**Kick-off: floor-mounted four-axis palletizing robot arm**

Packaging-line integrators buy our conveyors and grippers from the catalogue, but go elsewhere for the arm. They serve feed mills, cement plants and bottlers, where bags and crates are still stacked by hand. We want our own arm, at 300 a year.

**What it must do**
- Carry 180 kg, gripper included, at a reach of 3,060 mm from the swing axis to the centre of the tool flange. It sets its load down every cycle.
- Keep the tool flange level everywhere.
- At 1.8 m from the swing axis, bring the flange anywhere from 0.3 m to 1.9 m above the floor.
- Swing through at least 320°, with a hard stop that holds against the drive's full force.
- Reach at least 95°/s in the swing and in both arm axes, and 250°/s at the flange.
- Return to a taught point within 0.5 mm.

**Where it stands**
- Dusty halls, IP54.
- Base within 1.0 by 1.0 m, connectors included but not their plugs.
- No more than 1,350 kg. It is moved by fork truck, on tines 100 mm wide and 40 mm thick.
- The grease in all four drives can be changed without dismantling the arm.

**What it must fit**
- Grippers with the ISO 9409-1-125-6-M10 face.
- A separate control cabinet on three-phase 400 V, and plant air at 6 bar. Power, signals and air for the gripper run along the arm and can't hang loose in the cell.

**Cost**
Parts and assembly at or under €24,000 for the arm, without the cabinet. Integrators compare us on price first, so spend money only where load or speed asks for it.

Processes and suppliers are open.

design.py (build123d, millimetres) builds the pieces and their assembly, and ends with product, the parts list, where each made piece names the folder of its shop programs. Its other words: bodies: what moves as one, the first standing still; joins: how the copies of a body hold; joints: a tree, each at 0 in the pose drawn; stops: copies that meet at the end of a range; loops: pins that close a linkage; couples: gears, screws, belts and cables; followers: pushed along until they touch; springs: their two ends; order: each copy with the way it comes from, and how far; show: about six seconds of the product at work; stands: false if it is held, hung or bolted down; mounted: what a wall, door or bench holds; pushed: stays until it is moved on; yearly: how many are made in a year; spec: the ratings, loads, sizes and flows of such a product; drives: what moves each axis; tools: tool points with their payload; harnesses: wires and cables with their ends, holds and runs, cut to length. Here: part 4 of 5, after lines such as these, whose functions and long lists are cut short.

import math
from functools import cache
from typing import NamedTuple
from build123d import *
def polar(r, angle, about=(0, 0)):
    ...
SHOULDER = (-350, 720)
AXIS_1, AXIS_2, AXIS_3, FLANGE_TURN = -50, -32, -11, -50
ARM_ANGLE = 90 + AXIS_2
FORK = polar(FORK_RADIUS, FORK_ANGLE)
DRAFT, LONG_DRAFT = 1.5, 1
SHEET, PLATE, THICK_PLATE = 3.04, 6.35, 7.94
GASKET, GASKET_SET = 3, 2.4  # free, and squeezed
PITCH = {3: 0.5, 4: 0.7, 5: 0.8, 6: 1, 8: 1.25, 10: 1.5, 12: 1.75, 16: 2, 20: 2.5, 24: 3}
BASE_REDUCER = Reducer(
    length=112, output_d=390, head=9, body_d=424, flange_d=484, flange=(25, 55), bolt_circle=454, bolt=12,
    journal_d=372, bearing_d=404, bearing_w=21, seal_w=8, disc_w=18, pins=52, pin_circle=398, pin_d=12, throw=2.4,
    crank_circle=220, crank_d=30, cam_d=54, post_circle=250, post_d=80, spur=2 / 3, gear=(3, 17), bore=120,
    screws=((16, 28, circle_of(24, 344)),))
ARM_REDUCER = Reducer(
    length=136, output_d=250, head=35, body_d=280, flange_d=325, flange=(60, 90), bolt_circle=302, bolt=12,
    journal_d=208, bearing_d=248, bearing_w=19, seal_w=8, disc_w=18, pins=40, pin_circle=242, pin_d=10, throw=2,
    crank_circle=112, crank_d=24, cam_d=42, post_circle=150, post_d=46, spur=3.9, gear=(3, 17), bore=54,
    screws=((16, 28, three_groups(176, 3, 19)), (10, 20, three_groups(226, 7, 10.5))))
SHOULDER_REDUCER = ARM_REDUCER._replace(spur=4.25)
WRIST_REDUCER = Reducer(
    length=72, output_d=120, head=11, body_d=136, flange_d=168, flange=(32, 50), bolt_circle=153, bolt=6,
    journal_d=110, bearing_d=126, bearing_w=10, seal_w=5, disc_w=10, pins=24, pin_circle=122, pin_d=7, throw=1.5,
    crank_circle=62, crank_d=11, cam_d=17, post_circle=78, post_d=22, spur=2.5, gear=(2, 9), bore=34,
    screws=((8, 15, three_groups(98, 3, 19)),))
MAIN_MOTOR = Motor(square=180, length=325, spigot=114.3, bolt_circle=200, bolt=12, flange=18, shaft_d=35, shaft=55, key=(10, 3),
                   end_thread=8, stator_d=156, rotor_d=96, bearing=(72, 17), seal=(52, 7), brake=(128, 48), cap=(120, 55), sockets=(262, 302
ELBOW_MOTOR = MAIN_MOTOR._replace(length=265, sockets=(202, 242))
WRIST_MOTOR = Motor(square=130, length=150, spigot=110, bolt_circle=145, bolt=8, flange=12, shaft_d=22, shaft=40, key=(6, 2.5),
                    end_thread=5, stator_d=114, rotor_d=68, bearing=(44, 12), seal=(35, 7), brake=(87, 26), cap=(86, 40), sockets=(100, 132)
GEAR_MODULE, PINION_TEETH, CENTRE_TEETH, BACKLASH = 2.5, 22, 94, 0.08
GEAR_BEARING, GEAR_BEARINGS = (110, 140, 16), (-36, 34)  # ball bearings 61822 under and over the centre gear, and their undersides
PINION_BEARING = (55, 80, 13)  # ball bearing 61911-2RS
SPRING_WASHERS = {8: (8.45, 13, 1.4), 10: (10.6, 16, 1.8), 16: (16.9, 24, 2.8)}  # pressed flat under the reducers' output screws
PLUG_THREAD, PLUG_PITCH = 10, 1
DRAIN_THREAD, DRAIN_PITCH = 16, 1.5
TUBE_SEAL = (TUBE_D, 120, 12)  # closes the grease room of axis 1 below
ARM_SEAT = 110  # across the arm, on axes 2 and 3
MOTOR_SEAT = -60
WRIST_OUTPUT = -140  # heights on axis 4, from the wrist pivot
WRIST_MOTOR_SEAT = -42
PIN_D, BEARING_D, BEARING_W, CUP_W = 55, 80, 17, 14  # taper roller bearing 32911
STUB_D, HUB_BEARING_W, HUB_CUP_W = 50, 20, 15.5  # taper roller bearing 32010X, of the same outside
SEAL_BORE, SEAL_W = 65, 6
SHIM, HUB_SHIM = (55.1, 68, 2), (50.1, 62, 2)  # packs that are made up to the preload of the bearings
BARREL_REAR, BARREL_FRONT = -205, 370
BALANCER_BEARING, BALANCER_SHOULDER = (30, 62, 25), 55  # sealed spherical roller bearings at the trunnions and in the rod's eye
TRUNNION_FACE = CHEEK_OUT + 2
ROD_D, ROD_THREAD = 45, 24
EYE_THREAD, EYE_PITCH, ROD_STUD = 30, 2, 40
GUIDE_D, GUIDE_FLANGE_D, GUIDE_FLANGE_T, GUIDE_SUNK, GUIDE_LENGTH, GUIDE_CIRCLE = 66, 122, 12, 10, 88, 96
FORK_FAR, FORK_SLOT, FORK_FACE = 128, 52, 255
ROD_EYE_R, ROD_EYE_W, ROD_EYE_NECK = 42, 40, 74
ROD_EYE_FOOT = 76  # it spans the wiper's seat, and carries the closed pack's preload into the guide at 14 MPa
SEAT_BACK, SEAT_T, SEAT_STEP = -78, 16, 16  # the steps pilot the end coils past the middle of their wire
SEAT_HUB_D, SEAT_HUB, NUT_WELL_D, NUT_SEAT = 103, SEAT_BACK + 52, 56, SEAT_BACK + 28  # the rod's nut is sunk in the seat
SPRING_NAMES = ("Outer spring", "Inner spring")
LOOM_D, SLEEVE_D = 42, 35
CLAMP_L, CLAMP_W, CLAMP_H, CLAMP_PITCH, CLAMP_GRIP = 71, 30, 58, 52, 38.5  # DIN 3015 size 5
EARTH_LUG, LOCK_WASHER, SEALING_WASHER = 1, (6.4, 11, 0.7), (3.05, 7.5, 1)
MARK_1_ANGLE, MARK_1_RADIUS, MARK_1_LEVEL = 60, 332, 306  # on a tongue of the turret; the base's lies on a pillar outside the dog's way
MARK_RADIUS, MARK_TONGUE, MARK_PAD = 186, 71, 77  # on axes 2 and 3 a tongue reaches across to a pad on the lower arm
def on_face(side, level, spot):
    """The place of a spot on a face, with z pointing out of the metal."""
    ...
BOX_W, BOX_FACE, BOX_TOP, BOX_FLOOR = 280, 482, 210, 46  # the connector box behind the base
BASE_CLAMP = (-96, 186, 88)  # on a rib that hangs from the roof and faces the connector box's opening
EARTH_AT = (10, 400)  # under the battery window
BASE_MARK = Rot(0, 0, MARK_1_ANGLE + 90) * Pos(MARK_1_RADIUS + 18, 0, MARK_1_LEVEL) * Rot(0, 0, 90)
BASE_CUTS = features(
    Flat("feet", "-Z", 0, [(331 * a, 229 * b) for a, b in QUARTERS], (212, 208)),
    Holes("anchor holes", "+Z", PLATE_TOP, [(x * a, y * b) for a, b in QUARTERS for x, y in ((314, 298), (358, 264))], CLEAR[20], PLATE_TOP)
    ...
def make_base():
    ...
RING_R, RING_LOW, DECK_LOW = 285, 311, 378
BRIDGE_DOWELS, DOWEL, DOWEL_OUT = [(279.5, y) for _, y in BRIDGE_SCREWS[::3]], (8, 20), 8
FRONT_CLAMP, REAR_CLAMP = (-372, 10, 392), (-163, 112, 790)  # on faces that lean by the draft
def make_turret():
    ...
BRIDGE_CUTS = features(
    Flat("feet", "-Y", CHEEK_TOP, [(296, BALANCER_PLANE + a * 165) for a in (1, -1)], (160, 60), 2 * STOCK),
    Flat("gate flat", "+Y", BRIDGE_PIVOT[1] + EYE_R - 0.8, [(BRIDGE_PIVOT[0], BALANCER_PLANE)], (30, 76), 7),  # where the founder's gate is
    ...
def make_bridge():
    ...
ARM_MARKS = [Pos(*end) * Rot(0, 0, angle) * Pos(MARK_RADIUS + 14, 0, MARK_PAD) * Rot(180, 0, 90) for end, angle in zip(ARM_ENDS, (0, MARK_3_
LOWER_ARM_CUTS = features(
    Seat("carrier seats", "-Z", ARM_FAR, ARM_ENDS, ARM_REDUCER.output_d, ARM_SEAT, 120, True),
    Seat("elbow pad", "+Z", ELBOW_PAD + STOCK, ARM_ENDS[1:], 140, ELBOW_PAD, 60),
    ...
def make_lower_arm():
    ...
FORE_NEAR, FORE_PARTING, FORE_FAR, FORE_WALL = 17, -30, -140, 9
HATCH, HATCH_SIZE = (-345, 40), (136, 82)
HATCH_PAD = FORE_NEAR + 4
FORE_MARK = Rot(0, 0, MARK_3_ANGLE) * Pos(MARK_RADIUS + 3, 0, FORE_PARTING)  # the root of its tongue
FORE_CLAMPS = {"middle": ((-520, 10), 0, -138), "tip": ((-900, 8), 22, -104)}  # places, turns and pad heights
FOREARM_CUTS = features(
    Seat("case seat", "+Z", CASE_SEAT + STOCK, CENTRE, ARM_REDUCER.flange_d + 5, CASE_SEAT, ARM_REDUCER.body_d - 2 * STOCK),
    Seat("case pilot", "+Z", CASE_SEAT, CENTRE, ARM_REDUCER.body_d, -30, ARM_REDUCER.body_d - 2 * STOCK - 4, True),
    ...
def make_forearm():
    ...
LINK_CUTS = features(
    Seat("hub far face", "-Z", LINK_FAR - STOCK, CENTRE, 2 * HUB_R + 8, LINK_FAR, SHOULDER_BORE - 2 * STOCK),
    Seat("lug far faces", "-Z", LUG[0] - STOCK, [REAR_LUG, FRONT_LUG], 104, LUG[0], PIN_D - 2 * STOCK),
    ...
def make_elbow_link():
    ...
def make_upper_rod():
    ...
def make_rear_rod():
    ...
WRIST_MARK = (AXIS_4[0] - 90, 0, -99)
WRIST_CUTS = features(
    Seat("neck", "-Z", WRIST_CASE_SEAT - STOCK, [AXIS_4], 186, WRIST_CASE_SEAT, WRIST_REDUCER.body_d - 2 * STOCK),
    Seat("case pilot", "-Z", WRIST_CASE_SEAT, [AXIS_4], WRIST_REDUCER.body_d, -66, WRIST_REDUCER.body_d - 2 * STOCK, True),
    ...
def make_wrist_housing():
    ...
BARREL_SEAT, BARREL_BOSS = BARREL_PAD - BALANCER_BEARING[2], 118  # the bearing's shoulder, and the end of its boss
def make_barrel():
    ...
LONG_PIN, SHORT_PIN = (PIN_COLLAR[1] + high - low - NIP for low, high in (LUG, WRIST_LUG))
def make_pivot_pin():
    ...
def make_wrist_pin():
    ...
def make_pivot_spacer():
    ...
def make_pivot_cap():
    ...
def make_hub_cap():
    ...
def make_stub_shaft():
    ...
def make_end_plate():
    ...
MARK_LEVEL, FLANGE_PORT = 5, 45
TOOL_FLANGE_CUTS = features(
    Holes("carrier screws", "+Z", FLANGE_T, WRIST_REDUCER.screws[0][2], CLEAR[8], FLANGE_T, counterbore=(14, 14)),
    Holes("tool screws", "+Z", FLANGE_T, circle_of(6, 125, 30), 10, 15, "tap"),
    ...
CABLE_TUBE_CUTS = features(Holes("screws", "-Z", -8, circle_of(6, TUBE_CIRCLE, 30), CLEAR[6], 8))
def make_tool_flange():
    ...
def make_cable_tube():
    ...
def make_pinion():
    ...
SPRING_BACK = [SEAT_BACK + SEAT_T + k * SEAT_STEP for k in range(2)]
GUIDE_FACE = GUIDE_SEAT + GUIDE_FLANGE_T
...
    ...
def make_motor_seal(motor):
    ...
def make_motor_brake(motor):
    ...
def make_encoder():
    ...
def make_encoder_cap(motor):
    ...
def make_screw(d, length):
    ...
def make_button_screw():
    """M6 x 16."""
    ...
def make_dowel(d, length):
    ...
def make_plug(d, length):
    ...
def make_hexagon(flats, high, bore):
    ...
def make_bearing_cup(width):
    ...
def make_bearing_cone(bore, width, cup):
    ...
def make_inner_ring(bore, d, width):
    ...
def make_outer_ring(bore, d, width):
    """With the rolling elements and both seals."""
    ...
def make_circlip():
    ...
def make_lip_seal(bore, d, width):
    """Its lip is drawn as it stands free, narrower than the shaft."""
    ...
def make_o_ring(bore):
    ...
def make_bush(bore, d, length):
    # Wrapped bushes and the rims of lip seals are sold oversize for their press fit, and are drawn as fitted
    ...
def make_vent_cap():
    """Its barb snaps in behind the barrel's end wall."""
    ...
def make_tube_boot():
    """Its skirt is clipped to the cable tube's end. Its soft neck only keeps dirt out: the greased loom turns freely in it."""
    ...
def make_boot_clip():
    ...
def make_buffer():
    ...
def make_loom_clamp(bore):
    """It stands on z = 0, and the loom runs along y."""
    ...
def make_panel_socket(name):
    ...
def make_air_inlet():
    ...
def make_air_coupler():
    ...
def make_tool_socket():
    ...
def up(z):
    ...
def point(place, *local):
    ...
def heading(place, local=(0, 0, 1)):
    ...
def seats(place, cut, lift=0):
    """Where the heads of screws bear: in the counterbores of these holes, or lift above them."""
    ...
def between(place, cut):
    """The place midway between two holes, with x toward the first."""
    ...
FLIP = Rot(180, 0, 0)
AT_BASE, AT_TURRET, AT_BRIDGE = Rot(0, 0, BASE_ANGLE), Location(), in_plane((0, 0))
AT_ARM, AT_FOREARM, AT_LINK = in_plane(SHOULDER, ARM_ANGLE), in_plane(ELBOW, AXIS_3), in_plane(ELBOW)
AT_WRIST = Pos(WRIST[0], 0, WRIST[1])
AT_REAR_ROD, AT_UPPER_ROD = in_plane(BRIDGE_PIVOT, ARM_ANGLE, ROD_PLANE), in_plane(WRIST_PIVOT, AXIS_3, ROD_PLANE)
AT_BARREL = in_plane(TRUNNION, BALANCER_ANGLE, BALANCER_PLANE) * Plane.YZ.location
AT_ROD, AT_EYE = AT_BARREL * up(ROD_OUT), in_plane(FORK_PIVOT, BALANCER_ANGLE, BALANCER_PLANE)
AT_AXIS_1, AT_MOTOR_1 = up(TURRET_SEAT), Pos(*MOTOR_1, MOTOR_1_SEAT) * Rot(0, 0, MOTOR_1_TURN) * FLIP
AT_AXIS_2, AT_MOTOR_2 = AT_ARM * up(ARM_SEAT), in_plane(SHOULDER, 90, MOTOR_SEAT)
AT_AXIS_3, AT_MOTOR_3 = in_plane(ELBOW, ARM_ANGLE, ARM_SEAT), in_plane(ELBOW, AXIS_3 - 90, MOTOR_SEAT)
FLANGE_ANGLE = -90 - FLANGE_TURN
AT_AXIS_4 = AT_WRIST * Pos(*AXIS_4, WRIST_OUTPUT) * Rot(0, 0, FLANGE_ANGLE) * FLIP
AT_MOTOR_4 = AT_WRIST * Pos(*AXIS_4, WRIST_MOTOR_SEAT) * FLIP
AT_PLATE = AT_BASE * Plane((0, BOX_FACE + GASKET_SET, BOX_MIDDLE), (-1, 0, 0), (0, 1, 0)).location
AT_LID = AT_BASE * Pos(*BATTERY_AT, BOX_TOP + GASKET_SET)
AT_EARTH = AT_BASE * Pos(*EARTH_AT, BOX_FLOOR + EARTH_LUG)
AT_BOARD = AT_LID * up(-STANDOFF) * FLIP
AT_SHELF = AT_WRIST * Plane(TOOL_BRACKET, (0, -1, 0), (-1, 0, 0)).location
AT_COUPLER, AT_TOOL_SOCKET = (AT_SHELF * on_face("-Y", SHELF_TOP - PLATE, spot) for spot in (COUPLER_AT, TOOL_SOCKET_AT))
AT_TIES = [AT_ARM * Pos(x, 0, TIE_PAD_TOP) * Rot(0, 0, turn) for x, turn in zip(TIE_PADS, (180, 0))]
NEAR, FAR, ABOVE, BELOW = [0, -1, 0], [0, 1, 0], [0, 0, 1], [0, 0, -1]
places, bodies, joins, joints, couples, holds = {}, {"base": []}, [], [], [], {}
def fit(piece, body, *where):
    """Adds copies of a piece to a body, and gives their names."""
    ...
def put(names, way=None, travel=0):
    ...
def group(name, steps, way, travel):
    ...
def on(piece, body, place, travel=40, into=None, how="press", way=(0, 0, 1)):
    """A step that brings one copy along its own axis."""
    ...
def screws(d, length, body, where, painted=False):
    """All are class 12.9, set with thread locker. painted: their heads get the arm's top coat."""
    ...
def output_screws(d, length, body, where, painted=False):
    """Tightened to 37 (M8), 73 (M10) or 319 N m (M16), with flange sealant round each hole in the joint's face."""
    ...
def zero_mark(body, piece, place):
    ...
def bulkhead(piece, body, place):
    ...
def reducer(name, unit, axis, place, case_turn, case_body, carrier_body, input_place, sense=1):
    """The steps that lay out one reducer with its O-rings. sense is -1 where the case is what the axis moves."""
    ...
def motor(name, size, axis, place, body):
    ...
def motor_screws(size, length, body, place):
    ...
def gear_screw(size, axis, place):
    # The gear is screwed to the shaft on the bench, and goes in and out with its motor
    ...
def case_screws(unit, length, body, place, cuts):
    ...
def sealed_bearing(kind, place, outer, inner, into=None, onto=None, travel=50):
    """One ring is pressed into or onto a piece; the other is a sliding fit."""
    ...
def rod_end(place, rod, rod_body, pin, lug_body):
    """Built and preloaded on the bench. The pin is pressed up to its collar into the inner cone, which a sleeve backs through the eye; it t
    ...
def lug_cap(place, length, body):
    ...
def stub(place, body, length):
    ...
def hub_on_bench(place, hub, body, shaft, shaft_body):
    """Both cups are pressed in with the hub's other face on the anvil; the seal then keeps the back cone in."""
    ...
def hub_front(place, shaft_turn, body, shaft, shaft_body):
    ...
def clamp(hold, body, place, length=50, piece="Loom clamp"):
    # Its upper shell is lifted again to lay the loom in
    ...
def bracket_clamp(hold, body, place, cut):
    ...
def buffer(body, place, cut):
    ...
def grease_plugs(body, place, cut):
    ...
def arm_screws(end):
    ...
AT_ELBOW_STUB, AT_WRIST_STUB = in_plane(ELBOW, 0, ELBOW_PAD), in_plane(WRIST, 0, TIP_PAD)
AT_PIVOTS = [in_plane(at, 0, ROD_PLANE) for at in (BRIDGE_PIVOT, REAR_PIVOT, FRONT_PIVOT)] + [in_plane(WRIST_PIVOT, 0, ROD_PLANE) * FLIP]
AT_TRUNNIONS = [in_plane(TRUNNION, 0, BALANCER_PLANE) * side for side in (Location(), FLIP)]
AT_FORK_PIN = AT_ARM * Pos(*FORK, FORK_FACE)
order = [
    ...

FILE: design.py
    # The spring pack is closed in a press, and the eye is tightened on the rod's shoulder to 350 N m against a socket on the nut; it then rests on the guide.
    # The balancer is pinned and unpinned with the lower arm 18 degrees forward, where a 4 mm packer under the eye takes the springs' force
    *group("balancer", [
        put(fit("Barrel", "barrel", AT_BARREL)),
        *[sealed_bearing("Balancer", side * up(BARREL_SEAT), "barrel", "turret", into="Barrel-1") for side in AT_TRUNNIONS],
        on("Vent cap", "barrel", AT_BARREL * up(BARREL_REAR), 30, "Barrel-1", "snap", (0, 0, -1)),
        *group("spring pack", [
            put(fit("Balancer rod", "balancer rod", AT_ROD)),
            on("Spring seat", "balancer rod", AT_ROD, 90, way=(0, 0, -1)),
            on("Rod nut", "balancer rod", AT_ROD * up(NUT_SEAT) * FLIP),
            on("Spring sleeve", "balancer rod", AT_ROD * up(SPRING_BACK[1]), 620),
            screws(6, 40, "balancer rod", seats(AT_ROD, SPRING_SEAT_CUTS["sleeve screws"])),
            *[on(name, "balancer rod", AT_ROD * up(back), 630) for name, back in zip(SPRING_NAMES, SPRING_BACK)],
            *group("front plate", [
                put(fit("Front plate", "barrel", AT_BARREL)),
                on("Rod guide", "barrel", AT_BARREL, 100),
                screws(8, 20, "barrel", seats(AT_BARREL, GUIDE_CUTS["screws"])),
                on("Rod bush", "barrel", AT_BARREL * up(WIPER_SEAT - ROD_BUSH[2] - 1), 50, "Rod guide-1"),
                on("Rod bush", "barrel", AT_BARREL * up(GUIDE_FACE - GUIDE_LENGTH + 1), 50, "Rod guide-1", way=(0, 0, -1)),
                on("Rod wiper", "barrel", AT_BARREL * up(WIPER_SEAT), 20, "Rod guide-1")], heading(AT_BARREL), 260),
            on("Rod eye", "balancer rod", AT_EYE, way=(1, 0, 0)),
            on("Rod lock screw", "balancer rod", *seats(AT_EYE, ROD_EYE_CUTS["lock screw"], EYE_THREAD / 2 + 20 - ROD_EYE_FOOT / 2)),
            sealed_bearing("Balancer", AT_EYE * up(-BALANCER_BEARING[2] / 2), "balancer rod", "lower arm", into="Rod eye-1"),
            on("Circlip", "balancer rod", AT_EYE * up(BALANCER_BEARING[2] / 2), 20, "Rod eye-1", "snap"),
            *[on("Eye spacer", "lower arm", AT_EYE * side, 20) for side in (Location(), FLIP)]], heading(AT_BARREL), 480),
        screws(12, 30, "barrel", seats(AT_BARREL, FRONT_PLATE_CUTS["barrel screws"]))], heading(AT_BARREL, (0, 0, -1)), 800),
    *[step for side in AT_TRUNNIONS for step in (
        on("Trunnion", "turret", side * up(TRUNNION_FACE), 80), screws(8, 25, "turret", seats(side * up(TRUNNION_FACE), TRUNNION_CUTS["screws"])))],
    on("Fork pin", "lower arm", AT_FORK_PIN, 150),
    screws(6, 16, "lower arm", seats(AT_FORK_PIN, FORK_PIN_CUTS["screws"])),
    put(fit("Fork sleeve", "lower arm", AT_ARM * Pos(*FORK, FORK_FAR)), FAR, 34),
    screws(10, 140, "lower arm", seats(AT_FORK_PIN, FORK_PIN_CUTS["draw screw"])),  # to 45 N m, which clamps with 25 kN
    put(fit("Bridge", "turret", AT_BRIDGE), ABOVE, 150),
    screws(10, 35, "turret", seats(AT_BRIDGE, BRIDGE_CUTS["foot screws"]), True),
    # axis 3
    *group("forearm", [
        put(fit("Forearm", "forearm", AT_FOREARM)),
        grease_plugs("forearm", AT_FOREARM, FOREARM_CUTS["grease ports"]),
        *group("elbow reducer", reducer("Arm reducer", ARM_REDUCER, "axis 3", AT_AXIS_3, AXIS_3 - ARM_ANGLE, "forearm", "lower arm", AT_MOTOR_3 * up(ARM_SEAT - MOTOR_SEAT), -1), NEAR, 120),
        case_screws(ARM_REDUCER, 55, "forearm", AT_FOREARM, FOREARM_CUTS),
        *group("motor 3", motor("Elbow motor", ELBOW_MOTOR, "axis 3", AT_MOTOR_3, "forearm"), FAR, 160),
        motor_screws(ELBOW_MOTOR, 35, "forearm", AT_MOTOR_3),
        gear_screw(ELBOW_MOTOR, "axis 3", AT_MOTOR_3),
        on("Hatch cover", "forearm", AT_FOREARM * Pos(*HATCH, HATCH_PAD)),
        screws(6, 16, "forearm", seats(AT_FOREARM, FOREARM_CUTS["hatch screws"], SHEET), True),
        *buffer("forearm", AT_FOREARM, FOREARM_CUTS["buffer screws"]),
        *buffer("forearm", AT_FOREARM, FOREARM_CUTS["open buffer screws"]),
        *bracket_clamp("forearm root", "forearm", AT_FOREARM, FOREARM_CUTS["bracket screws"]),
        *[step for name in FORE_CLAMPS for step in clamp(f"forearm {name}", "forearm", between(AT_FOREARM, FOREARM_CUTS[f"{name} clamp screws"]))],
        *stub(AT_WRIST_STUB * Rot(0, 0, AXIS_3), "forearm", 25)], FAR, 120),
    *arm_screws(1),
    grease_plugs("lower arm", AT_ARM, LOWER_ARM_CUTS["elbow grease port"]),
    # wrist and axis 4
    *group("wrist", [
        put(fit("Wrist housing", "wrist", AT_WRIST)),
        grease_plugs("wrist", AT_WRIST, WRIST_CUTS["grease port"]),
        *hub_on_bench(AT_WRIST_STUB, "Wrist housing-1", "wrist", "Stub shaft-1", "forearm"),
        *group("wrist reducer", reducer("Wrist reducer", WRIST_REDUCER, "axis 4", AT_AXIS_4, FLANGE_ANGLE, "wrist", "flange", AT_MOTOR_4 * up(WRIST_MOTOR_SEAT - WRIST_OUTPUT)), BELOW, 80),
        case_screws(WRIST_REDUCER, 30, "wrist", AT_WRIST, WRIST_CUTS),
        {"group": "motor 4", "steps": motor("Wrist motor", WRIST_MOTOR, "axis 4", AT_MOTOR_4, "wrist")},
        {"put": ["@motor 4"], "path": [[0, 0, 44], [0, 8, 0], [0, 0, 330]]},
        motor_screws(WRIST_MOTOR, 25, "wrist", AT_MOTOR_4),  # driven from above the drum, with a 350 mm bit
        gear_screw(WRIST_MOTOR, "axis 4", AT_MOTOR_4),
        on("Tool flange", "flange", AT_AXIS_4),
        *output_screws(8, 30, "flange", seats(AT_AXIS_4, TOOL_FLANGE_CUTS["carrier screws"])),
        grease_plugs("flange", AT_AXIS_4, TOOL_FLANGE_CUTS["grease port"]),
        on("Tool bracket", "wrist", AT_SHELF),
        screws(6, 16, "wrist", seats(AT_WRIST, WRIST_CUTS["bracket screws"], PLATE)),
        *bulkhead("Air coupler", "wrist", AT_COUPLER),
        *bulkhead("Tool socket", "wrist", AT_TOOL_SOCKET),
        *clamp("wrist", "wrist", between(AT_WRIST, WRIST_CUTS["clamp screws"]))], NEAR, 120),
    *hub_front(AT_WRIST_STUB, AXIS_3, "wrist", "Stub shaft-1", "forearm"),
    # The upper rod's pins stand out to opposite sides: one slides into the wrist's lug, and the elbow link goes onto the other and its own stub together.
    *group("upper rod", [put(fit("Upper rod", "upper rod", AT_UPPER_ROD)), *rod_end(AT_PIVOTS[2], "Upper rod-1", "upper rod", "Pivot pin", "elbow link"),
                         *rod_end(AT_PIVOTS[3], "Upper rod-1", "upper rod", "Wrist pin", "wrist")], NEAR, 60),
    *lug_cap(AT_PIVOTS[3], SHORT_PIN, "wrist"),
    *stub(AT_ELBOW_STUB * Rot(0, 0, ARM_ANGLE), "lower arm", 20),
    *group("elbow link", [put(fit("Elbow link", "elbow link", AT_LINK)), *hub_on_bench(AT_ELBOW_STUB, "Elbow link-1", "elbow link", "Stub shaft-2", "lower arm")], NEAR, 120),
    *hub_front(AT_ELBOW_STUB, ARM_ANGLE, "elbow link", "Stub shaft-2", "lower arm"),
    *lug_cap(AT_PIVOTS[2], LONG_PIN, "elbow link"),
    *bracket_clamp("link", "elbow link", AT_LINK, LINK_CUTS["bracket screws"]),
    *group("rear rod", [put(fit("Rear rod", "rear rod", AT_REAR_ROD)), *rod_end(AT_PIVOTS[0], "Rear rod-1", "rear rod", "Pivot pin", "turret"),
                        *rod_end(AT_PIVOTS[1], "Rear rod-1", "rear rod", "Pivot pin", "elbow link")], FAR, 70),
    *lug_cap(AT_PIVOTS[0], LONG_PIN, "turret"),
    *lug_cap(AT_PIVOTS[1], LONG_PIN, "elbow link"),
    # zero marks
    zero_mark("base", "Base-1", AT_BASE * BASE_MARK),
    zero_mark("turret", "Turret-1", Rot(0, 0, MARK_1_ANGLE) * on_face("+X", MARK_1_RADIUS, (0, RING_LOW + 17))),
    zero_mark("turret", "Turret-1", Pos(SHOULDER[0], 0, SHOULDER[1] + MARK_RADIUS + 1.5) * Rot(DRAFT, 0, 0) * Pos(0, 13 - MARK_TONGUE)),
    *[zero_mark("lower arm", "Lower arm-1", AT_ARM * mark) for mark in ARM_MARKS],
    zero_mark("forearm", "Forearm-1", AT_FOREARM * FORE_MARK * Rot(0, -DRAFT, 0) * on_face("+X", 0, (0, MARK_TONGUE - 13 - FORE_PARTING))),
    on("Zero pointer", "wrist", AT_WRIST * on_face("-X", WRIST_MARK[0], WRIST_MARK[1:]), 10, "Wrist housing-1", "glue"),
    zero_mark("flange", "Tool flange-1", AT_AXIS_4 * on_face("+Y", TOOL_FLANGE_CUTS["mark seat"].level, (0, MARK_LEVEL))),
    # what carries the loom, and the base's connector box
    *[step for place in AT_TIES for step in (
        on("Tie plate", "lower arm", place), screws(6, 16, "lower arm", [place * Pos(*spot, PLATE) for spot in TIE_PLATE.holes[0][1]]))],
    on("Plate gasket", "base", AT_PLATE * up(-GASKET_SET)),
    # With the loom laid, its clamp is closed through the open box, and its earth lead is screwed down through the battery window.
    *clamp("base", "base", between(AT_BASE, BASE_CUTS["clamp screws"]), piece="Trunk clamp"),
    on("Lock washer", "base", AT_EARTH),
    on("Earth screw", "base", AT_EARTH * up(LOCK_WASHER[2])),
    *group("connector plate", [
        put(fit("Connector plate", "base", AT_PLATE)),
        *[on(piece, "base", AT_PLATE * Pos(*at, PLATE)) for piece, (at, _) in PANEL_SOCKETS.items()],
        *bulkhead("Air inlet", "base", AT_PLATE * Pos(*AIR_INLET, PLATE)),
        screws(4, 10, "base", [AT_PLATE * Pos(*spot, PLATE + 4) for spot in CONNECTOR_PLATE.tapped[0][2]])], heading(AT_PLATE), 50),
    screws(6, 20, "base", seats(AT_BASE, BASE_CUTS["plate screws"], GASKET_SET + PLATE)),
    on("Lid gasket", "base", AT_LID * up(-GASKET_SET), 20),
    *group("battery lid", [
        put(fit("Battery lid", "base", AT_LID)),
        put(fit("Standoff", "base", *[AT_LID * Pos(*spot, -STANDOFF) for spot in BOARD_HOLES]), BELOW, 20),
        put(fit("Sealing washer", "base", *[AT_LID * Pos(*spot, SHEET) for spot in BOARD_HOLES]), ABOVE, 20),
        screws(3, 8, "base", [AT_LID * Pos(*spot, SHEET + SEALING_WASHER[2]) for spot in BOARD_HOLES]),
        on("Battery board", "base", AT_BOARD),
        screws(3, 8, "base", [AT_BOARD * Pos(*spot, BOARD_T) for spot in BOARD_HOLES])], ABOVE, 50),
    screws(6, 16, "base", seats(AT_BASE, BASE_CUTS["lid screws"], GASKET_SET + SHEET)),
]
couples.append({"follows": "axis 1 rotor", "drive": "centre gear", "ratio": CENTRE_TEETH / PINION_TEETH, "between": ["Pinion-1", "Base reducer input gear-1"]})


# ---------------------------------------------------------------- loom
# The controller stands in a cabinet of its own; its stop circuit cuts the drives, and the brakes then fall in.
# Each drive there holds its motor and cable to the current below, and gives 2.5 times that for three seconds at most.
# Every cable is screened; the screens end on the plugs' shells, behind glands with a hole for each, and on the sockets' frames.
# Motors 1 to 3 are fed by single cores, so that no cable is over 7 across: each bears a radius of 55 and 250 degrees of twist a metre.
# Rail                source                 way in          goes to
# 3 x 400 V, 12 A     drive 1                power socket    motor 1, by cores of 2.5 mm2
# 3 x 400 V, 18 A     drives 2 and 3         power socket    motors 2 and 3, each by its own cores of 4 mm2
# 3 x 400 V, 4.5 A    drive 4                power socket    motor 4, 0.75 mm2
# 24 V, 1.1 A each    brake outputs 1 to 4   power socket    the brakes, each by its own pair of 0.5 mm2
# 5 V, 0.15 A each    encoder inputs 1 to 4  signal socket   the encoders, by screened cables of three twisted pairs
# 3.6 V, 1 mA each    battery board          signal socket   the encoders' turn counters, by the third pair
# 24 V, 1 A           tool inputs, outputs   signal socket   the tool socket on the wrist
# air, 6 bar          the plant              air inlet       the air coupler on the wrist
def plug(copy, kind, place, **more):
    return {"on": copy, "by": kind, "at": point(place), "out": heading(place), "row": heading(place, (0, 1, 0)), **more}


def robot_cable(socket, end, mm2, d, cores):
    return {"kind": f"{len(cores)}x{mm2} screened torsion robot cable", "d": d, "from": socket, "to": end, "cores": [[net, str(a), str(b), *rest] for net, a, b, *rest in cores]}


def breakout(place, at, along):
    return {"at": point(place, *at), "along": heading(place, along)}


ends = {
    **{end: plug("Connector plate-1", kind, AT_PLATE * Pos(*at, PLATE - 20) * FLIP, drawn=f"{end.title()} socket-1", amps=amps)
       for end, kind, (at, _), amps in zip(("power", "signal"), ("heavy-duty 27", "heavy-duty 40"), PANEL_SOCKETS.values(), (40, 10))},
    "earth": {"on": "Earth screw-1", "by": "ring M6", "at": point(AT_BASE, *EARTH_AT, BOX_FLOOR), "out": heading(AT_BASE, (0, 1, 0)), "row": ABOVE, "after": "Earth screw-1"},
    "battery": {"board": "Battery board-1", "ref": "J1"},
    "air in": plug("Air inlet-1", "fitting", AT_PLATE * Pos(*AIR_INLET, PLATE - 22) * FLIP),
    "air out": plug("Air coupler-1", "fitting", AT_COUPLER * up(-20) * FLIP),
    "tool": plug("Tool socket-1", "mould", AT_TOOL_SOCKET * up(-24) * FLIP),
}
wires, cables = [["PE", "power.27", "earth.1", "4 mm2 green-yellow"]], []
MOTORS = [("Main motor housing-1", MAIN_MOTOR, AT_MOTOR_1, 12, 2.5, 5.4), ("Main motor housing-2", MAIN_MOTOR, AT_MOTOR_2, 18, 4, 6.2),
          ("Elbow motor housing-1", ELBOW_MOTOR, AT_MOTOR_3, 18, 4, 6.2), ("Wrist motor housing-1", WRIST_MOTOR, AT_MOTOR_4, 4.5, 0.75, 6.9)]
for n, (housing, size, place, amps, mm2, d) in enumerate(MOTORS, 1):
    # Cores are (net, the socket's pin, the motor's pin, colour, amps).
    # Power socket: 1 to 12 are the 40 A contacts, 13 to 18 and 19 to 26 the two 16 A modules, 27 is the frame's earth.
    # The motors have the standard M23 servo insert 5 + PE: U 1, V 2, W 6, brake 4 and 5. Its third place is the leading earth contact, bonded to shell and frame.
    power = [[f"U{n}", 4 * n - 3, 1, "brown", amps], [f"V{n}", 4 * n - 2, 2, "black", amps], [f"W{n}", 4 * n - 1, 6, "grey", amps], ["PE", 4 * n, 3, "green-yellow", 0]]
    brake = [[f"BRAKE{n}", 17 + 2 * n, 4, "red", 1.1], [f"BRAKE{n}_0V", 18 + 2 * n, 5, "blue", 1.1]]
    encoder = [[net, 6 * n - 6 + pin, pin, colour, load] for pin, (net, colour, load) in enumerate((
        (f"ENC{n}_5V", "red", 0.15), (f"ENC{n}_0V", "blue", 0.15), (f"DATA{n}_A", "green", 0.02), (f"DATA{n}_B", "yellow", 0.02), (f"BAT{n}", "brown", 0.001), ("GND", "white", 0.001)), 1)]
    ends[f"motor {n}"], ends[f"encoder {n}"] = (plug(housing, kind, place * motor_socket(size, k)) for k, kind in enumerate(("M23 6", "M17 6")))
    cables += [robot_cable("power", f"motor {n}", mm2, d, cores) for cores in ([power] if size is WRIST_MOTOR else [[core] for core in power])]
    cables += [robot_cable("power", f"motor {n}", 0.5, 5.5, brake), robot_cable("signal", f"encoder {n}", 0.25, 5.5, encoder)]
    wires += [[f"BAT{n}", f"battery.{2 * n - 1}", f"signal.{6 * n - 1}", "AWG26 red", 0.001], ["GND", f"battery.{2 * n}", f"signal.{6 * n}", "AWG26 black", 0.001]]
TOOL_LINES = [("TOOL_IN1", "white", 0.02), ("TOOL_24V", "brown 0.5 mm2", 1), ("TOOL_IN2", "green", 0.02), ("TOOL_IN3", "yellow", 0.02),
              ("TOOL_OUT1", "grey", 0.3), ("TOOL_OUT2", "pink", 0.3), ("TOOL_0V", "blue 0.5 mm2", 1), ("TOOL_OUT3", "red", 0.3)]
cables += [robot_cable("signal", "tool", 0.25, 7, [[net, 24 + pin, pin, colour, load] for pin, (net, colour, load) in enumerate(TOOL_LINES, 1)]),
           {"kind": "PU hose 8x5.5", "d": 8, "from": "air in", "to": "air out"}]

for hold, (k, x) in {"arm foot": (0, TIE_AT[1]), "arm low": (0, TIE_AT[0]), "arm high": (1, TIE_AT[0]), "arm top": (1, TIE_AT[1])}.items():
    holds[hold] = {"tie": f"Tie plate-{k + 1}", **breakout(AT_TIES[k], (x, 0, PLATE + LOOM_D / 2 + 0.5), (1, 0, 0))}
holds |= {
    "base": holds["base"] | {"after": holds["base"]["by"]},
    "box": breakout(AT_BASE, (BASE_CLAMP[0] + 35, BASE_CLAMP[1] + CLAMP_H / 2, BASE_CLAMP[2]), (1, 0, 0)),
    "motors": breakout(Rot(0, 0, DRAFT), (REAR_CLAMP[0] + CLAMP_H / 2, REAR_CLAMP[1] + 45, REAR_CLAMP[2]), (0, 1, 0)),
}
CONDUIT = "grey conduit 32"
# Under axis 1 the loom lies in a spiral on the glide sheet, which winds up and unwinds as the turret swings. It is laid without twist with the axis at zero.
# From the floor to the clamp high on the turret it rises 800 mm with no hold, and that stretch alone could take the 180 degrees each way as twist.
SPIRAL = [point(AT_BASE, *polar(r, angle), z) for r, angle, z in ((245, 155, 50), (240, 200, 37), (230, 245, 37), (220, 290, 37), (205, 335, 37), (165, 20, 40), (80, 55, 68))]
runs = [
    {"via": ["power", 300, "box"], "cover": "braid"}, {"via": ["signal", 280, "box"], "cover": "braid"},
    ["air in", 325, "box"], ["power", 140, "earth"], ["signal", 165, "battery"],
    {"via": ["box", 35, "base"], "cover": "grey sleeve"},
    {"via": ["base", 1990, *SPIRAL, [0, 0, 200], [0, 0, 420], [-25, 5, 540], [-115, 28, 690], "turret rear"], "cover": "grey sleeve"},
    {"via": ["turret rear", 45, "motors"], "cover": "grey sleeve"},
    {"via": ["motors", 785, [-145, 265, 735], [-175, 295, 600], [-290, 285, 500], [-390, 170, 420], "turret front"], "cover": CONDUIT},
    {"via": ["motors", 175, "motor 1"], "cover": "braid"}, ["motors", 180, "encoder 1"],
    {"via": ["motors", 265, "motor 2"], "cover": "braid"}, ["motors", 315, "encoder 2"],
    {"via": ["turret front", 865, [-395, -130, 385], [-381, -250, 383], [-336, -335, 423], [-290, -335, 517], [-274, -335, 654], [-275, -335, 791], "arm foot",
             71, "arm low", 676, "arm high", 71, "arm top",
             720, [286, -335, 1654], [333, -335, 1760], [290, -320, 1871], [200, -290, 1965], "link",
             1065, [20, -225, 2180], [55, -150, 2280], [110, 0, 2340], [215, 160, 2230], "forearm root",
             436, point(AT_FOREARM, -285, 50, -180), "forearm middle", 388, "forearm tip",
             555, point(AT_FOREARM, -1115, -60, -125), point(AT_FOREARM, -1258, -70, -125), "wrist"], "cover": CONDUIT},
    {"via": ["forearm root", 440, point(AT_FOREARM, -200, -30, -240), "motor 3"], "cover": "braid"}, ["forearm root", 450, point(AT_FOREARM, -185, -30, -275), "encoder 3"],
    {"via": ["wrist", 160, point(AT_WRIST, -165, 110, 45), "motor 4"], "cover": "braid"}, ["wrist", 215, point(AT_WRIST, -175, 105, 65), "encoder 4"],
    ["wrist", 360, point(AT_WRIST, -250, 130, 55), point(AT_WRIST, -350, 80, 100), "tool"],
    ["wrist", 385, point(AT_WRIST, -250, 130, 65), point(AT_WRIST, -355, 60, 105), "air out"],
]
harnesses = [{"name": "Loom", "after": "Plate gasket-1", "ends": ends, "holds": holds, "runs": runs, "wires": wires, "cables": cables}]

# ---------------------------------------------------------------- parts list
YELLOW, DARK, BLACK, GROUND = "#f5c410 paint", "#3b3d48 paint", "blackened steel", "ground steel"
MADE = {
    "Base": ("cast iron", DARK),
    "Turret": ("ductile iron", YELLOW),
    "Bridge": ("ductile iron", YELLOW),
    "Lower arm": ("ductile iron", YELLOW),
    "Forearm": ("aluminium A356", YELLOW),  # T6, as the wrist housing: their weight hangs on axis 2
    "Elbow link": ("ductile iron", YELLOW),
    "Rear rod": ("ductile iron", YELLOW),
    "Upper rod": ("ductile iron", YELLOW),
    "Wrist housing": ("aluminium A356", YELLOW),
    "Barrel": ("ductile iron", YELLOW),
    "Front plate": ("ductile iron", YELLOW),
    "Tool flange": ("steel C45", BLACK),
    "Cable tube": ("ductile iron", "cast iron"),
    "Pinion": ("case-hardening steel 16MnCr5", GROUND),
    "Stub shaft": ("alloy steel 42CrMo4", GROUND),
    "End plate": ("steel C45", BLACK),
    "Hub cap": ("aluminium 6061-T6", YELLOW),
    "Pivot pin": ("alloy steel 42CrMo4", GROUND),
    "Wrist pin": ("alloy steel 42CrMo4", GROUND),
    "Pivot spacer": ("steel C45", GROUND),
    "Pivot cap": ("steel C45", YELLOW),
    "Rod guide": ("steel C45", BLACK),
    "Spring seat": ("ductile iron", "cast iron"),
    "Balancer rod": ("steel C45", "chrome"),
    "Rod eye": ("steel C45", BLACK),
    "Trunnion": ("alloy steel 42CrMo4", BLACK),
    "Fork pin": ("alloy steel 42CrMo4", BLACK),
    "Connector plate": ("mild steel S235", DARK),
    "Battery lid": ("mild steel S235", DARK),
    "Hatch cover": ("mild steel S235", YELLOW),
    "Tie plate": ("mild steel S235", "black paint"),
    "Clamp bracket": ("mild steel S235", "black paint"),
    "Tool bracket": ("mild steel S235", "black paint"),
    "Zero mark": ("stainless steel 304", "stainless steel"),
    "Plate gasket": ("rubber NBR", "black rubber"),
    "Lid gasket": ("rubber NBR", "black rubber"),
    "Battery board": ("FR4", "green plastic"),
    **{name: ("spring steel", BLACK) for name in SPRING_NAMES},
    "Spring sleeve": ("acetal (POM)", "white plastic"),
    "Stop slider": ("alloy steel 42CrMo4", BLACK),
    "Stop keeper": ("structural steel S355", BLACK),
    "Zero pointer": ("stainless steel 304", "stainless steel"),
    "Glide sheet": ("PET", "white plastic"),
    "Floor plate": ("mild steel S235", DARK),
    "Stop dog": ("alloy steel 42CrMo4", BLACK),
    "Crush tube": ("mild steel S235", "zinc steel"),
    "Eye spacer": ("phosphor bronze", "bronze"),
    "Fork sleeve": ("alloy steel 42CrMo4", BLACK),
}


def bought(name, material, finish, grams, threads=()):
    return {"bought": name, "material": material, "finish": finish, "grams": grams, **({"threads": list(threads)} if threads else {})}


def thread(d, start, end, spot=(0, 0), male=False, pitch=0):
    return {"male": male, "d": d, "pitch": pitch or PITCH[d], "from": [*spot, start], "to": [*spot, end]}


def reducer_parts(piece, name, unit, finish, grams):
    tapped = [thread(d, 0, -depth, spot) for d, depth, spots in unit.screws for spot in spots]
    if unit is BASE_REDUCER:
        tapped += [thread(6, -unit.length, 15 - unit.length, spot) for spot in CABLE_TUBE_CUTS["screws"].spots]
    steel, hard = "alloy steel 42CrMo4", "bearing steel 100Cr6"
    parts = [("case", "ductile iron", finish), ("carrier", steel, finish), ("bearing", hard, GROUND), ("seal", "rubber NBR", "black rubber"),
             ("crankshaft", hard, GROUND), ("disc", hard, GROUND), ("input gear", steel, GROUND), ("gear bearing", hard, GROUND)]
    return {f"{piece} {part}": bought(name, material, look, mass, tapped * (part == "carrier")) for (part, material, look), mass in zip(parts, grams)}


def motor_parts(piece, name, size, grams):
    tapped = [thread(size.end_thread, size.shaft, size.shaft - 19)]
    parts = [("housing", "aluminium A380", "black paint"), ("stator", "electrical steel M270-35A", "copper"), ("rotor", "steel C45", GROUND),
             ("bearing", "bearing steel 100Cr6", GROUND), ("brake", "steel C45", "zinc steel"), ("encoder", "PBT-GF30", "grey plastic"), ("cap", "aluminium A380", "black paint"),
             ("seal", "rubber FKM", "black rubber")]
    return {f"{piece} {part}": bought(name, material, look, mass, tapped * (part == "rotor")) for (part, material, look), mass in zip(parts, grams)}


SERVO = "AC servo motor {}, 400 V, 3200 rpm at most, with shaft seal, 24 V brake, absolute encoder and a thermistor that the encoder reports"
PANEL = [thread(PANEL_THREAD[0], 0, -12, male=True, pitch=PANEL_THREAD[1])]
pieces = {
    **{name: {"folder": name.lower().replace(" ", "_"), "material": material, "finish": finish} for name, (material, finish) in MADE.items()},
    **reducer_parts("Base reducer", "hollow cycloidal reducer, 484 mm flange, 3136 N m, with its centre gear on two 61822", BASE_REDUCER, DARK, (19000, 37000, 2200, 150, 900, 6000, 5000, 500)),
    **reducer_parts("Shoulder reducer", "cycloidal reducer, 325 mm flange, 171:1, 4900 N m", SHOULDER_REDUCER, YELLOW, (17000, 27000, 1400, 70, 1300, 3000, 700)),
    **reducer_parts("Arm reducer", "cycloidal reducer, 325 mm flange, 157:1, 4900 N m", ARM_REDUCER, YELLOW, (17000, 27000, 1400, 70, 1300, 3000, 700)),
    **reducer_parts("Wrist reducer", "cycloidal reducer, 168 mm flange, 61:1, 412 N m", WRIST_REDUCER, YELLOW, (2000, 2700, 170, 12, 130, 480, 230)),
    **motor_parts("Main motor", SERVO.format("6 kW, 38 N m"), MAIN_MOTOR, (7000, 12000, 7500, 290, 2700, 80, 320, 18)),
    **motor_parts("Elbow motor", SERVO.format("5.5 kW, 35 N m"), ELBOW_MOTOR, (6100, 9600, 6300, 290, 2700, 80, 320, 18)),
    **motor_parts("Wrist motor", SERVO.format("1.5 kW, 8 N m"), WRIST_MOTOR, (1900, 3200, 1900, 70, 750, 80, 160, 9)),
    **{f"{kind} bearing {ring}": bought(name, "bearing steel 100Cr6", GROUND, mass) for kind, name, rings in (
        ("Pivot", "taper roller bearing 32911, 55 x 80 x 17", {"cup": 90, "cone": 185}),
        ("Hub", "taper roller bearing 32010X, 50 x 80 x 20", {"cup": 115, "cone": 255}),
        ("Pinion", "sealed ball bearing 61911-2RS, 55 x 80 x 13", {"outer ring": 130, "inner ring": 60}),
        ("Balancer", "sealed spherical roller bearing BS2-2206-2RS, 30 x 62 x 25, greased for life", {"outer ring": 255, "inner ring": 85})) for ring, mass in rings.items()},
    "Pivot seal": bought("rotary shaft seal 65 x 80 x 6, nbr", "rubber NBR", "black rubber", 20),
    "Tube seal": bought("rotary shaft seal 100 x 120 x 12, nbr", "rubber NBR", "black rubber", 75),
    "Rod wiper": bought("press-in rod wiper 45 x 55 x 7, nbr", "rubber NBR", "black rubber", 14),
    "Rod bush": bought("wrapped composite bush 45 x 50 x 30", "phosphor bronze", "bronze", 84),
    "Circlip": bought("bore circlip DIN 472 62 x 2, groove 65 x 2.15", "spring steel", BLACK, 12),
    "Rod nut": bought("all-metal lock nut M24, class 10", "bolt steel 23MnB4", "zinc steel", 115, [thread(ROD_THREAD, 0, 21.5)]),
    "Vent cap": bought("vented push-in cap for an 80 mm hole", "LDPE", "yellow plastic", 20),
    "Buffer": bought("polyurethane stop pad 58 x 30 x 12 on a steel back", "TPU", "black rubber", 55),
    "Loom clamp": bought("two-shell pipe clamp DIN 3015 size 5, 42 mm", "PP", "black plastic", 45),
    "Trunk clamp": bought("two-shell pipe clamp DIN 3015 size 5, 35 mm", "PP", "black plastic", 55),
    "Power socket": bought("heavy-duty panel socket 24B with gasket and screen clamps: three modules of 4 x 40 A, one of 6 x 16 A, all 830 V, and one of 8 x 16 A", "aluminium A380", "grey paint", 340),
    "Signal socket": bought("heavy-duty panel socket 16B with gasket, 40 pins, 250 V 10 A", "aluminium A380", "grey paint", 220),
    "Air inlet": bought("push-in bulkhead union M16x1, 8 mm tube, 10 bar", "brass C360", "nickel", 40, PANEL),
    "Air coupler": bought("bulkhead air coupler M16x1 with shut-off, 8 mm tube, 10 bar", "aluminium 6061-T6", "black paint", 150, PANEL),
    "Tool socket": bought("circular panel socket M16x1, 8 pins, 60 V 3 A", "PA6-GF30", "black plastic", 40, PANEL),
    "Standoff": bought("hexagon standoff M3 x 12, tapped through", "brass C360", "nickel", 2, [thread(3, 0, STANDOFF)]),
    "Grease plug": bought("taper screw plug DIN906 M10x1", "mild steel S235", "zinc steel", 4, [thread(PLUG_THREAD, 0, -8, male=True, pitch=PLUG_PITCH)]),
    "Drain plug": bought("taper screw plug DIN906 M16x1.5", "mild steel S235", DARK, 12, [thread(DRAIN_THREAD, 0, -10, male=True, pitch=DRAIN_PITCH)]),
    "Panel nut": bought("lock nut M16x1", "brass C360", "nickel", 9, [thread(PANEL_THREAD[0], 0, PANEL_NUT[1], pitch=PANEL_THREAD[1])]),
    "Shim pack": bought("shim rings DIN988 55 x 68, 0.1 to 1 thick, about 2 in all", "steel DC01", GROUND, 20),
    "Hub shim pack": bought("shim rings DIN988 50 x 62, 0.1 to 1 thick, about 2 in all", "steel DC01", GROUND, 16),
    "Tube boot": bought("slit dust boot for a 100 mm tube, with a soft 37 mm neck", "rubber CR", "black rubber", 45),
    **{f"Spring washer M{d}": bought(f"hardened conical washer for socket screws M{d}, heavy duty", "spring steel", BLACK, round(d ** 3 / 800, 1)) for d in SPRING_WASHERS},

    "Boot clip": bought("worm-drive hose clamp DIN3017, 90 to 110 x 9", "stainless steel 304", "stainless steel", 30),
    "Rod lock screw": {"bought": "ISO4026 M6x20", "finish": BLACK},
    "Buffer screw": {"bought": "ISO7380 M6x16", "finish": BLACK},
    "Dowel": {"bought": "ISO2338 8x20", "finish": GROUND},
    "Lock washer": bought("serrated lock washer DIN6798 A6.4", "spring steel", "zinc steel", 0.4),
    "Sealing washer": bought("bonded sealing washer M3, nbr", "rubber NBR", "zinc steel", 0.2),
    "Earth screw": {"bought": "ISO4762 M6x12", "finish": "zinc steel"},
    "Pivot grease screw": {"bought": "ISO4026 M6x8", "finish": BLACK},
    **{name: {"bought": name.replace("Screw", "ISO4762"), "finish": BLACK} for name in places if name.startswith("Screw")},
    **{name: {"bought": name.replace("Painted screw", "ISO4762"), "finish": YELLOW} for name in places if name.startswith("Painted screw")},
    **{name: {"bought": name.replace("O-ring", "ORING")} for name in places if name.startswith("O-ring")},
}
pieces["Glide sheet"]["flexible"] = True
pieces["Balancer rod"]["threads"] = [thread(EYE_THREAD, ROD_FRONT + RELIEF[1], ROD_FRONT + ROD_STUD, male=True, pitch=EYE_PITCH), thread(ROD_THREAD, SEAT_BACK, NUT_SEAT + 8, male=True)]
pieces["Rod eye"]["threads"] = [{"male": False, "d": EYE_THREAD, "pitch": EYE_PITCH, "from": [-ROD_EYE_NECK, 0, 0], "to": [ROD_STUD + 2 - ROD_EYE_NECK, 0, 0]}]


def copies(name, piece):
    return [piece.moved(place) for place in places[name]]


def pose(turret, lower_arm, forearm, flange, seconds):
    lean = lower_arm - AXIS_2
    return {"move": {"axis 1": turret - AXIS_1, "axis 2": lean, "axis 3": forearm - AXIS_3 - lean, "axis 4": flange - FLANGE_TURN}, "seconds": seconds}


if __name__ == "__main__":
    assembly = Compound(children=[
        *copies("Base", make_base()),  # Base
        *copies("Turret", make_turret()),  # Turret
        *copies("Bridge", make_bridge()),  # Bridge
        *copies("Lower arm", make_lower_arm()),  # Lower arm
        *copies("Forearm", make_forearm()),  # Forearm
        *copies("Elbow link", make_elbow_link()),  # Elbow link
        *copies("Rear rod", make_rear_rod()),  # Rear rod
        *copies("Upper rod", make_upper_rod()),  # Upper rod
        *copies("Wrist housing", make_wrist_housing()),  # Wrist housing
        *copies("Barrel", make_barrel()),  # Barrel
        *copies("Front plate", make_front_plate()),  # Front plate
        *copies("Tool flange", make_tool_flange()),  # Tool flange
        *copies("Cable tube", make_cable_tube()),  # Cable tube
        *copies("Pinion", make_pinion()),  # Pinion
        *copies("Stub shaft", make_stub_shaft()),  # Stub shaft
        *copies("End plate", make_end_plate()),  # End plate
        *copies("Hub cap", make_hub_cap()),  # Hub cap
        *copies("Pivot pin", make_pivot_pin()),  # Pivot pin
        *copies("Wrist pin", make_wrist_pin()),  # Wrist pin
        *copies("Pivot spacer", make_pivot_spacer()),  # Pivot spacer
        *copies("Pivot cap", make_pivot_cap()),  # Pivot cap
        *copies("Rod guide", make_rod_guide()),  # Rod guide
        *copies("Spring seat", make_spring_seat()),  # Spring seat
        *copies("Balancer rod", make_balancer_rod()),  # Balancer rod
        *copies("Rod eye", make_rod_eye()),  # Rod eye
        *copies("Trunnion", make_trunnion()),  # Trunnion
        *copies("Fork pin", make_fork_pin()),  # Fork pin
        *copies("Connector plate", make_connector_plate()),  # Connector plate
        *copies("Battery lid", make_battery_lid()),  # Battery lid
        *copies("Hatch cover", make_hatch_cover()),  # Hatch cover
        *copies("Tie plate", make_tie_plate()),  # Tie plate
        *copies("Clamp bracket", make_clamp_bracket()),  # Clamp bracket
        *copies("Tool bracket", make_tool_bracket()),  # Tool bracket
        *copies("Zero mark", make_zero_mark()),  # Zero mark
        *copies("Plate gasket", make_plate_gasket()),  # Plate gasket
        *copies("Lid gasket", make_lid_gasket()),  # Lid gasket
        *copies("Battery board", make_battery_board()),  # Battery board
        *copies("Outer spring", make_spring(0)),  # Outer spring
        *copies("Inner spring", make_spring(1)),  # Inner spring
        *copies("Spring sleeve", make_spring_sleeve()),  # Spring sleeve
        *copies("Stop slider", make_stop_slider()),  # Stop slider
        *copies("Stop keeper", make_stop_keeper()),  # Stop keeper
        *copies("Stop dog", make_stop_dog()),  # Stop dog
        *copies("Crush tube", make_crush_tube()),  # Crush tube
        *copies("Eye spacer", make_eye_spacer()),  # Eye spacer
        *copies("Fork sleeve", make_fork_sleeve()),  # Fork sleeve
        *copies("Floor plate", make_floor_plate()),  # Floor plate
        *copies("Zero pointer", make_zero_pointer()),  # Zero pointer
        *copies("Glide sheet", make_glide_sheet()),  # Glide sheet
        *copies("Base reducer case", make_reducer_case(BASE_REDUCER)),  # Base reducer case
        *copies("Base reducer carrier", make_reducer_carrier(BASE_REDUCER)),  # Base reducer carrier
        *copies("Base reducer bearing", make_main_bearing(BASE_REDUCER)),  # Base reducer bearing
        *copies("Base reducer seal", make_reducer_seal(BASE_REDUCER)),  # Base reducer seal
        *copies("Base reducer crankshaft", make_crankshaft(BASE_REDUCER)),  # Base reducer crankshaft
        *copies("Base reducer disc", make_cycloid_disc(BASE_REDUCER)),  # Base reducer disc
        *copies("Base reducer input gear", make_centre_gear()),  # Base reducer input gear
        *copies("Base reducer gear bearing", make_bush(*GEAR_BEARING)),  # Base reducer gear bearing
        *copies("Shoulder reducer case", make_reducer_case(SHOULDER_REDUCER)),  # Shoulder reducer case
        *copies("Shoulder reducer carrier", make_reducer_carrier(SHOULDER_REDUCER)),  # Shoulder reducer carrier
        *copies("Shoulder reducer bearing", make_main_bearing(SHOULDER_REDUCER)),  # Shoulder reducer bearing
        *copies("Shoulder reducer seal", make_reducer_seal(SHOULDER_REDUCER)),  # Shoulder reducer seal
        *copies("Shoulder reducer crankshaft", make_crankshaft(SHOULDER_REDUCER)),  # Shoulder reducer crankshaft
        *copies("Shoulder reducer disc", make_cycloid_disc(SHOULDER_REDUCER)),  # Shoulder reducer disc
        *copies("Shoulder reducer input gear", make_input_gear(SHOULDER_REDUCER, MAIN_MOTOR, ARM_SEAT - MOTOR_SEAT)),  # Shoulder reducer input gear
        *copies("Arm reducer case", make_reducer_case(ARM_REDUCER)),  # Arm reducer case
        *copies("Arm reducer carrier", make_reducer_carrier(ARM_REDUCER)),  # Arm reducer carrier
        *copies("Arm reducer bearing", make_main_bearing(ARM_REDUCER)),  # Arm reducer bearing
        *copies("Arm reducer seal", make_reducer_seal(ARM_REDUCER)),  # Arm reducer seal
        *copies("Arm reducer crankshaft", make_crankshaft(ARM_REDUCER)),  # Arm reducer crankshaft
        *copies("Arm reducer disc", make_cycloid_disc(ARM_REDUCER)),  # Arm reducer disc
        *copies("Arm reducer input gear", make_input_gear(ARM_REDUCER, MAIN_MOTOR, ARM_SEAT - MOTOR_SEAT)),  # Arm reducer input gear
        *copies("Wrist reducer case", make_reducer_case(WRIST_REDUCER)),  # Wrist reducer case
        *copies("Wrist reducer carrier", make_reducer_carrier(WRIST_REDUCER)),  # Wrist reducer carrier
        *copies("Wrist reducer bearing", make_main_bearing(WRIST_REDUCER)),  # Wrist reducer bearing
        *copies("Wrist reducer seal", make_reducer_seal(WRIST_REDUCER)),  # Wrist reducer seal
        *copies("Wrist reducer crankshaft", make_crankshaft(WRIST_REDUCER)),  # Wrist reducer crankshaft
        *copies("Wrist reducer disc", make_cycloid_disc(WRIST_REDUCER)),  # Wrist reducer disc
        *copies("Wrist reducer input gear", make_input_gear(WRIST_REDUCER, WRIST_MOTOR, WRIST_MOTOR_SEAT - WRIST_OUTPUT)),  # Wrist reducer input gear
        *copies("Main motor housing", make_motor_housing(MAIN_MOTOR)),  # Main motor housing
        *copies("Main motor stator", make_motor_stator(MAIN_MOTOR)),  # Main motor stator
        *copies("Main motor rotor", make_motor_rotor(MAIN_MOTOR)),  # Main motor rotor
        *copies("Main motor bearing", make_motor_bearing(MAIN_MOTOR)),  # Main motor bearing
        *copies("Main motor brake", make_motor_brake(MAIN_MOTOR)),  # Main motor brake
        *copies("Main motor encoder", make_encoder()),  # Main motor encoder
        *copies("Main motor cap", make_encoder_cap(MAIN_MOTOR)),  # Main motor cap
        *copies("Main motor seal", make_motor_seal(MAIN_MOTOR)),  # Main motor seal
        *copies("Elbow motor housing", make_motor_housing(ELBOW_MOTOR)),  # Elbow motor housing
        *copies("Elbow motor stator", make_motor_stator(ELBOW_MOTOR)),  # Elbow motor stator
        *copies("Elbow motor rotor", make_motor_rotor(ELBOW_MOTOR)),  # Elbow motor rotor
        *copies("Elbow motor bearing", make_motor_bearing(ELBOW_MOTOR)),  # Elbow motor bearing
        *copies("Elbow motor brake", make_motor_brake(ELBOW_MOTOR)),  # Elbow motor brake
        *copies("Elbow motor encoder", make_encoder()),  # Elbow motor encoder
        *copies("Elbow motor cap", make_encoder_cap(ELBOW_MOTOR)),  # Elbow motor cap
        *copies("Elbow motor seal", make_motor_seal(ELBOW_MOTOR)),  # Elbow motor seal
        *copies("Wrist motor housing", make_motor_housing(WRIST_MOTOR)),  # Wrist motor housing
        *copies("Wrist motor stator", make_motor_stator(WRIST_MOTOR)),  # Wrist motor stator
        *copies("Wrist motor rotor", make_motor_rotor(WRIST_MOTOR)),  # Wrist motor rotor
        *copies("Wrist motor bearing", make_motor_bearing(WRIST_MOTOR)),  # Wrist motor bearing
        *copies("Wrist motor brake", make_motor_brake(WRIST_MOTOR)),  # Wrist motor brake
        *copies("Wrist motor encoder", make_encoder()),  # Wrist motor encoder
        *copies("Wrist motor cap", make_encoder_cap(WRIST_MOTOR)),  # Wrist motor cap
        *copies("Wrist motor seal", make_motor_seal(WRIST_MOTOR)),  # Wrist motor seal
        *copies("Pivot bearing cup", make_bearing_cup(CUP_W)),  # Pivot bearing cup
        *copies("Pivot bearing cone", make_bearing_cone(PIN_D, BEARING_W, CUP_W)),  # Pivot bearing cone
        *copies("Hub bearing cup", make_bearing_cup(HUB_CUP_W)),  # Hub bearing cup
        *copies("Hub bearing cone", make_bearing_cone(STUB_D, HUB_BEARING_W, HUB_CUP_W)),  # Hub bearing cone
        *copies("Pinion bearing outer ring", make_outer_ring(*PINION_BEARING)),  # Pinion bearing outer ring
        *copies("Pinion bearing inner ring", make_inner_ring(*PINION_BEARING)),  # Pinion bearing inner ring
        *copies("Balancer bearing outer ring", make_outer_ring(*BALANCER_BEARING)),  # Balancer bearing outer ring
        *copies("Balancer bearing inner ring", make_inner_ring(*BALANCER_BEARING)),  # Balancer bearing inner ring
        *copies("Pivot seal", make_lip_seal(SEAL_BORE, BEARING_D, SEAL_W)),  # Pivot seal
        *copies("Tube seal", make_lip_seal(*TUBE_SEAL)),  # Tube seal
        *copies("Rod wiper", make_lip_seal(*ROD_WIPER)),  # Rod wiper
        *copies("Rod bush", make_bush(*ROD_BUSH)),  # Rod bush
        *copies("Circlip", make_circlip()),  # Circlip
        *copies("Rod nut", make_hexagon(36, 21.5, ROD_THREAD)),  # Rod nut
        *copies("Vent cap", make_vent_cap()),  # Vent cap
        *copies("Lock washer", make_bush(*LOCK_WASHER)),  # Lock washer
        *copies("Sealing washer", make_bush(*SEALING_WASHER)),  # Sealing washer
        *copies("Earth screw", make_screw(6, 12)),  # Earth screw
        *copies("Panel nut", make_hexagon(*PANEL_NUT, PANEL_THREAD[0])),  # Panel nut
        *copies("Shim pack", make_bush(*SHIM)),  # Shim pack
        *copies("Hub shim pack", make_bush(*HUB_SHIM)),  # Hub shim pack
        *copies("Tube boot", make_tube_boot()),  # Tube boot
        *copies("Boot clip", make_boot_clip()),  # Boot clip
        *copies("Rod lock screw", make_plug(6, 20)),  # Rod lock screw
        *copies("Spring washer M8", make_bush(*SPRING_WASHERS[8])),  # Spring washer M8
        *copies("Spring washer M10", make_bush(*SPRING_WASHERS[10])),  # Spring washer M10
        *copies("Spring washer M16", make_bush(*SPRING_WASHERS[16])),  # Spring washer M16
        *copies("Buffer", make_buffer()),  # Buffer
        *copies("Buffer screw", make_button_screw()),  # Buffer screw
        *copies("Dowel", make_dowel(*DOWEL)),  # Dowel
        *copies("Loom clamp", make_loom_clamp(LOOM_D)),  # Loom clamp
        *copies("Trunk clamp", make_loom_clamp(SLEEVE_D)),  # Trunk clamp
        *copies("Power socket", make_panel_socket("Power socket")),  # Power socket
        *copies("Signal socket", make_panel_socket("Signal socket")),  # Signal socket
        *copies("Air inlet", make_air_inlet()),  # Air inlet
        *copies("Air coupler", make_air_coupler()),  # Air coupler
        *copies("Tool socket", make_tool_socket()),  # Tool socket
        *copies("Standoff", make_hexagon(5.5, STANDOFF, 3)),  # Standoff
        *copies("Grease plug", make_plug(PLUG_THREAD, 8)),  # Grease plug
        *copies("Drain plug", make_plug(DRAIN_THREAD, 10)),  # Drain plug
        *copies("Pivot grease screw", make_plug(6, 8)),  # Pivot grease screw
        *copies("O-ring 97x2", make_o_ring(97)),  # O-ring 97x2
        *copies("O-ring 107x2", make_o_ring(107)),  # O-ring 107x2
        *copies("O-ring 111x2", make_o_ring(111)),  # O-ring 111x2
        *copies("O-ring 112x2", make_o_ring(112)),  # O-ring 112x2
        *copies("O-ring 133x2", make_o_ring(133)),  # O-ring 133x2
        *copies("O-ring 242x2", make_o_ring(242)),  # O-ring 242x2
        *copies("O-ring 277x2", make_o_ring(277)),  # O-ring 277x2
        *copies("O-ring 382x2", make_o_ring(382)),  # O-ring 382x2
        *copies("O-ring 421x2", make_o_ring(421)),  # O-ring 421x2
        *copies("Screw M3x8", make_screw(3, 8)),  # Screw M3x8
        *copies("Screw M4x10", make_screw(4, 10)),  # Screw M4x10
        *copies("Screw M5x30", make_screw(5, 30)),  # Screw M5x30
        *copies("Screw M6x12", make_screw(6, 12)),  # Screw M6x12
        *copies("Screw M6x16", make_screw(6, 16)),  # Screw M6x16
        *copies("Painted screw M6x16", make_screw(6, 16)),  # Painted screw M6x16
        *copies("Screw M6x20", make_screw(6, 20)),  # Screw M6x20
        *copies("Screw M6x40", make_screw(6, 40)),  # Screw M6x40
        *copies("Painted screw M6x30", make_screw(6, 30)),  # Painted screw M6x30
        *copies("Screw M6x45", make_screw(6, 45)),  # Screw M6x45
        *copies("Screw M6x50", make_screw(6, 50)),  # Screw M6x50
        *copies("Screw M8x20", make_screw(8, 20)),  # Screw M8x20
        *copies("Screw M8x25", make_screw(8, 25)),  # Screw M8x25
        *copies("Screw M8x30", make_screw(8, 30)),  # Screw M8x30
        *copies("Screw M8x45", make_screw(8, 45)),  # Screw M8x45
        *copies("Screw M8x55", make_screw(8, 55)),  # Screw M8x55
        *copies("Screw M10x140", make_screw(10, 140)),  # Screw M10x140
        *copies("Painted screw M10x35", make_screw(10, 35)),  # Painted screw M10x35
        *copies("Painted screw M10x65", make_screw(10, 65)),  # Painted screw M10x65
        *copies("Screw M12x30", make_screw(12, 30)),  # Screw M12x30
        *copies("Screw M12x35", make_screw(12, 35)),  # Screw M12x35
        *copies("Screw M12x40", make_screw(12, 40)),  # Screw M12x40
        *copies("Screw M12x50", make_screw(12, 50)),  # Screw M12x50
        *copies("Screw M12x55", make_screw(12, 55)),  # Screw M12x55
        *copies("Painted screw M16x70", make_screw(16, 70)),  # Painted screw M16x70
        *copies("Screw M16x75", make_screw(16, 75)),  # Screw M16x75
        *copies("Screw M20x35", make_screw(20, 35)),  # Screw M20x35
    ])
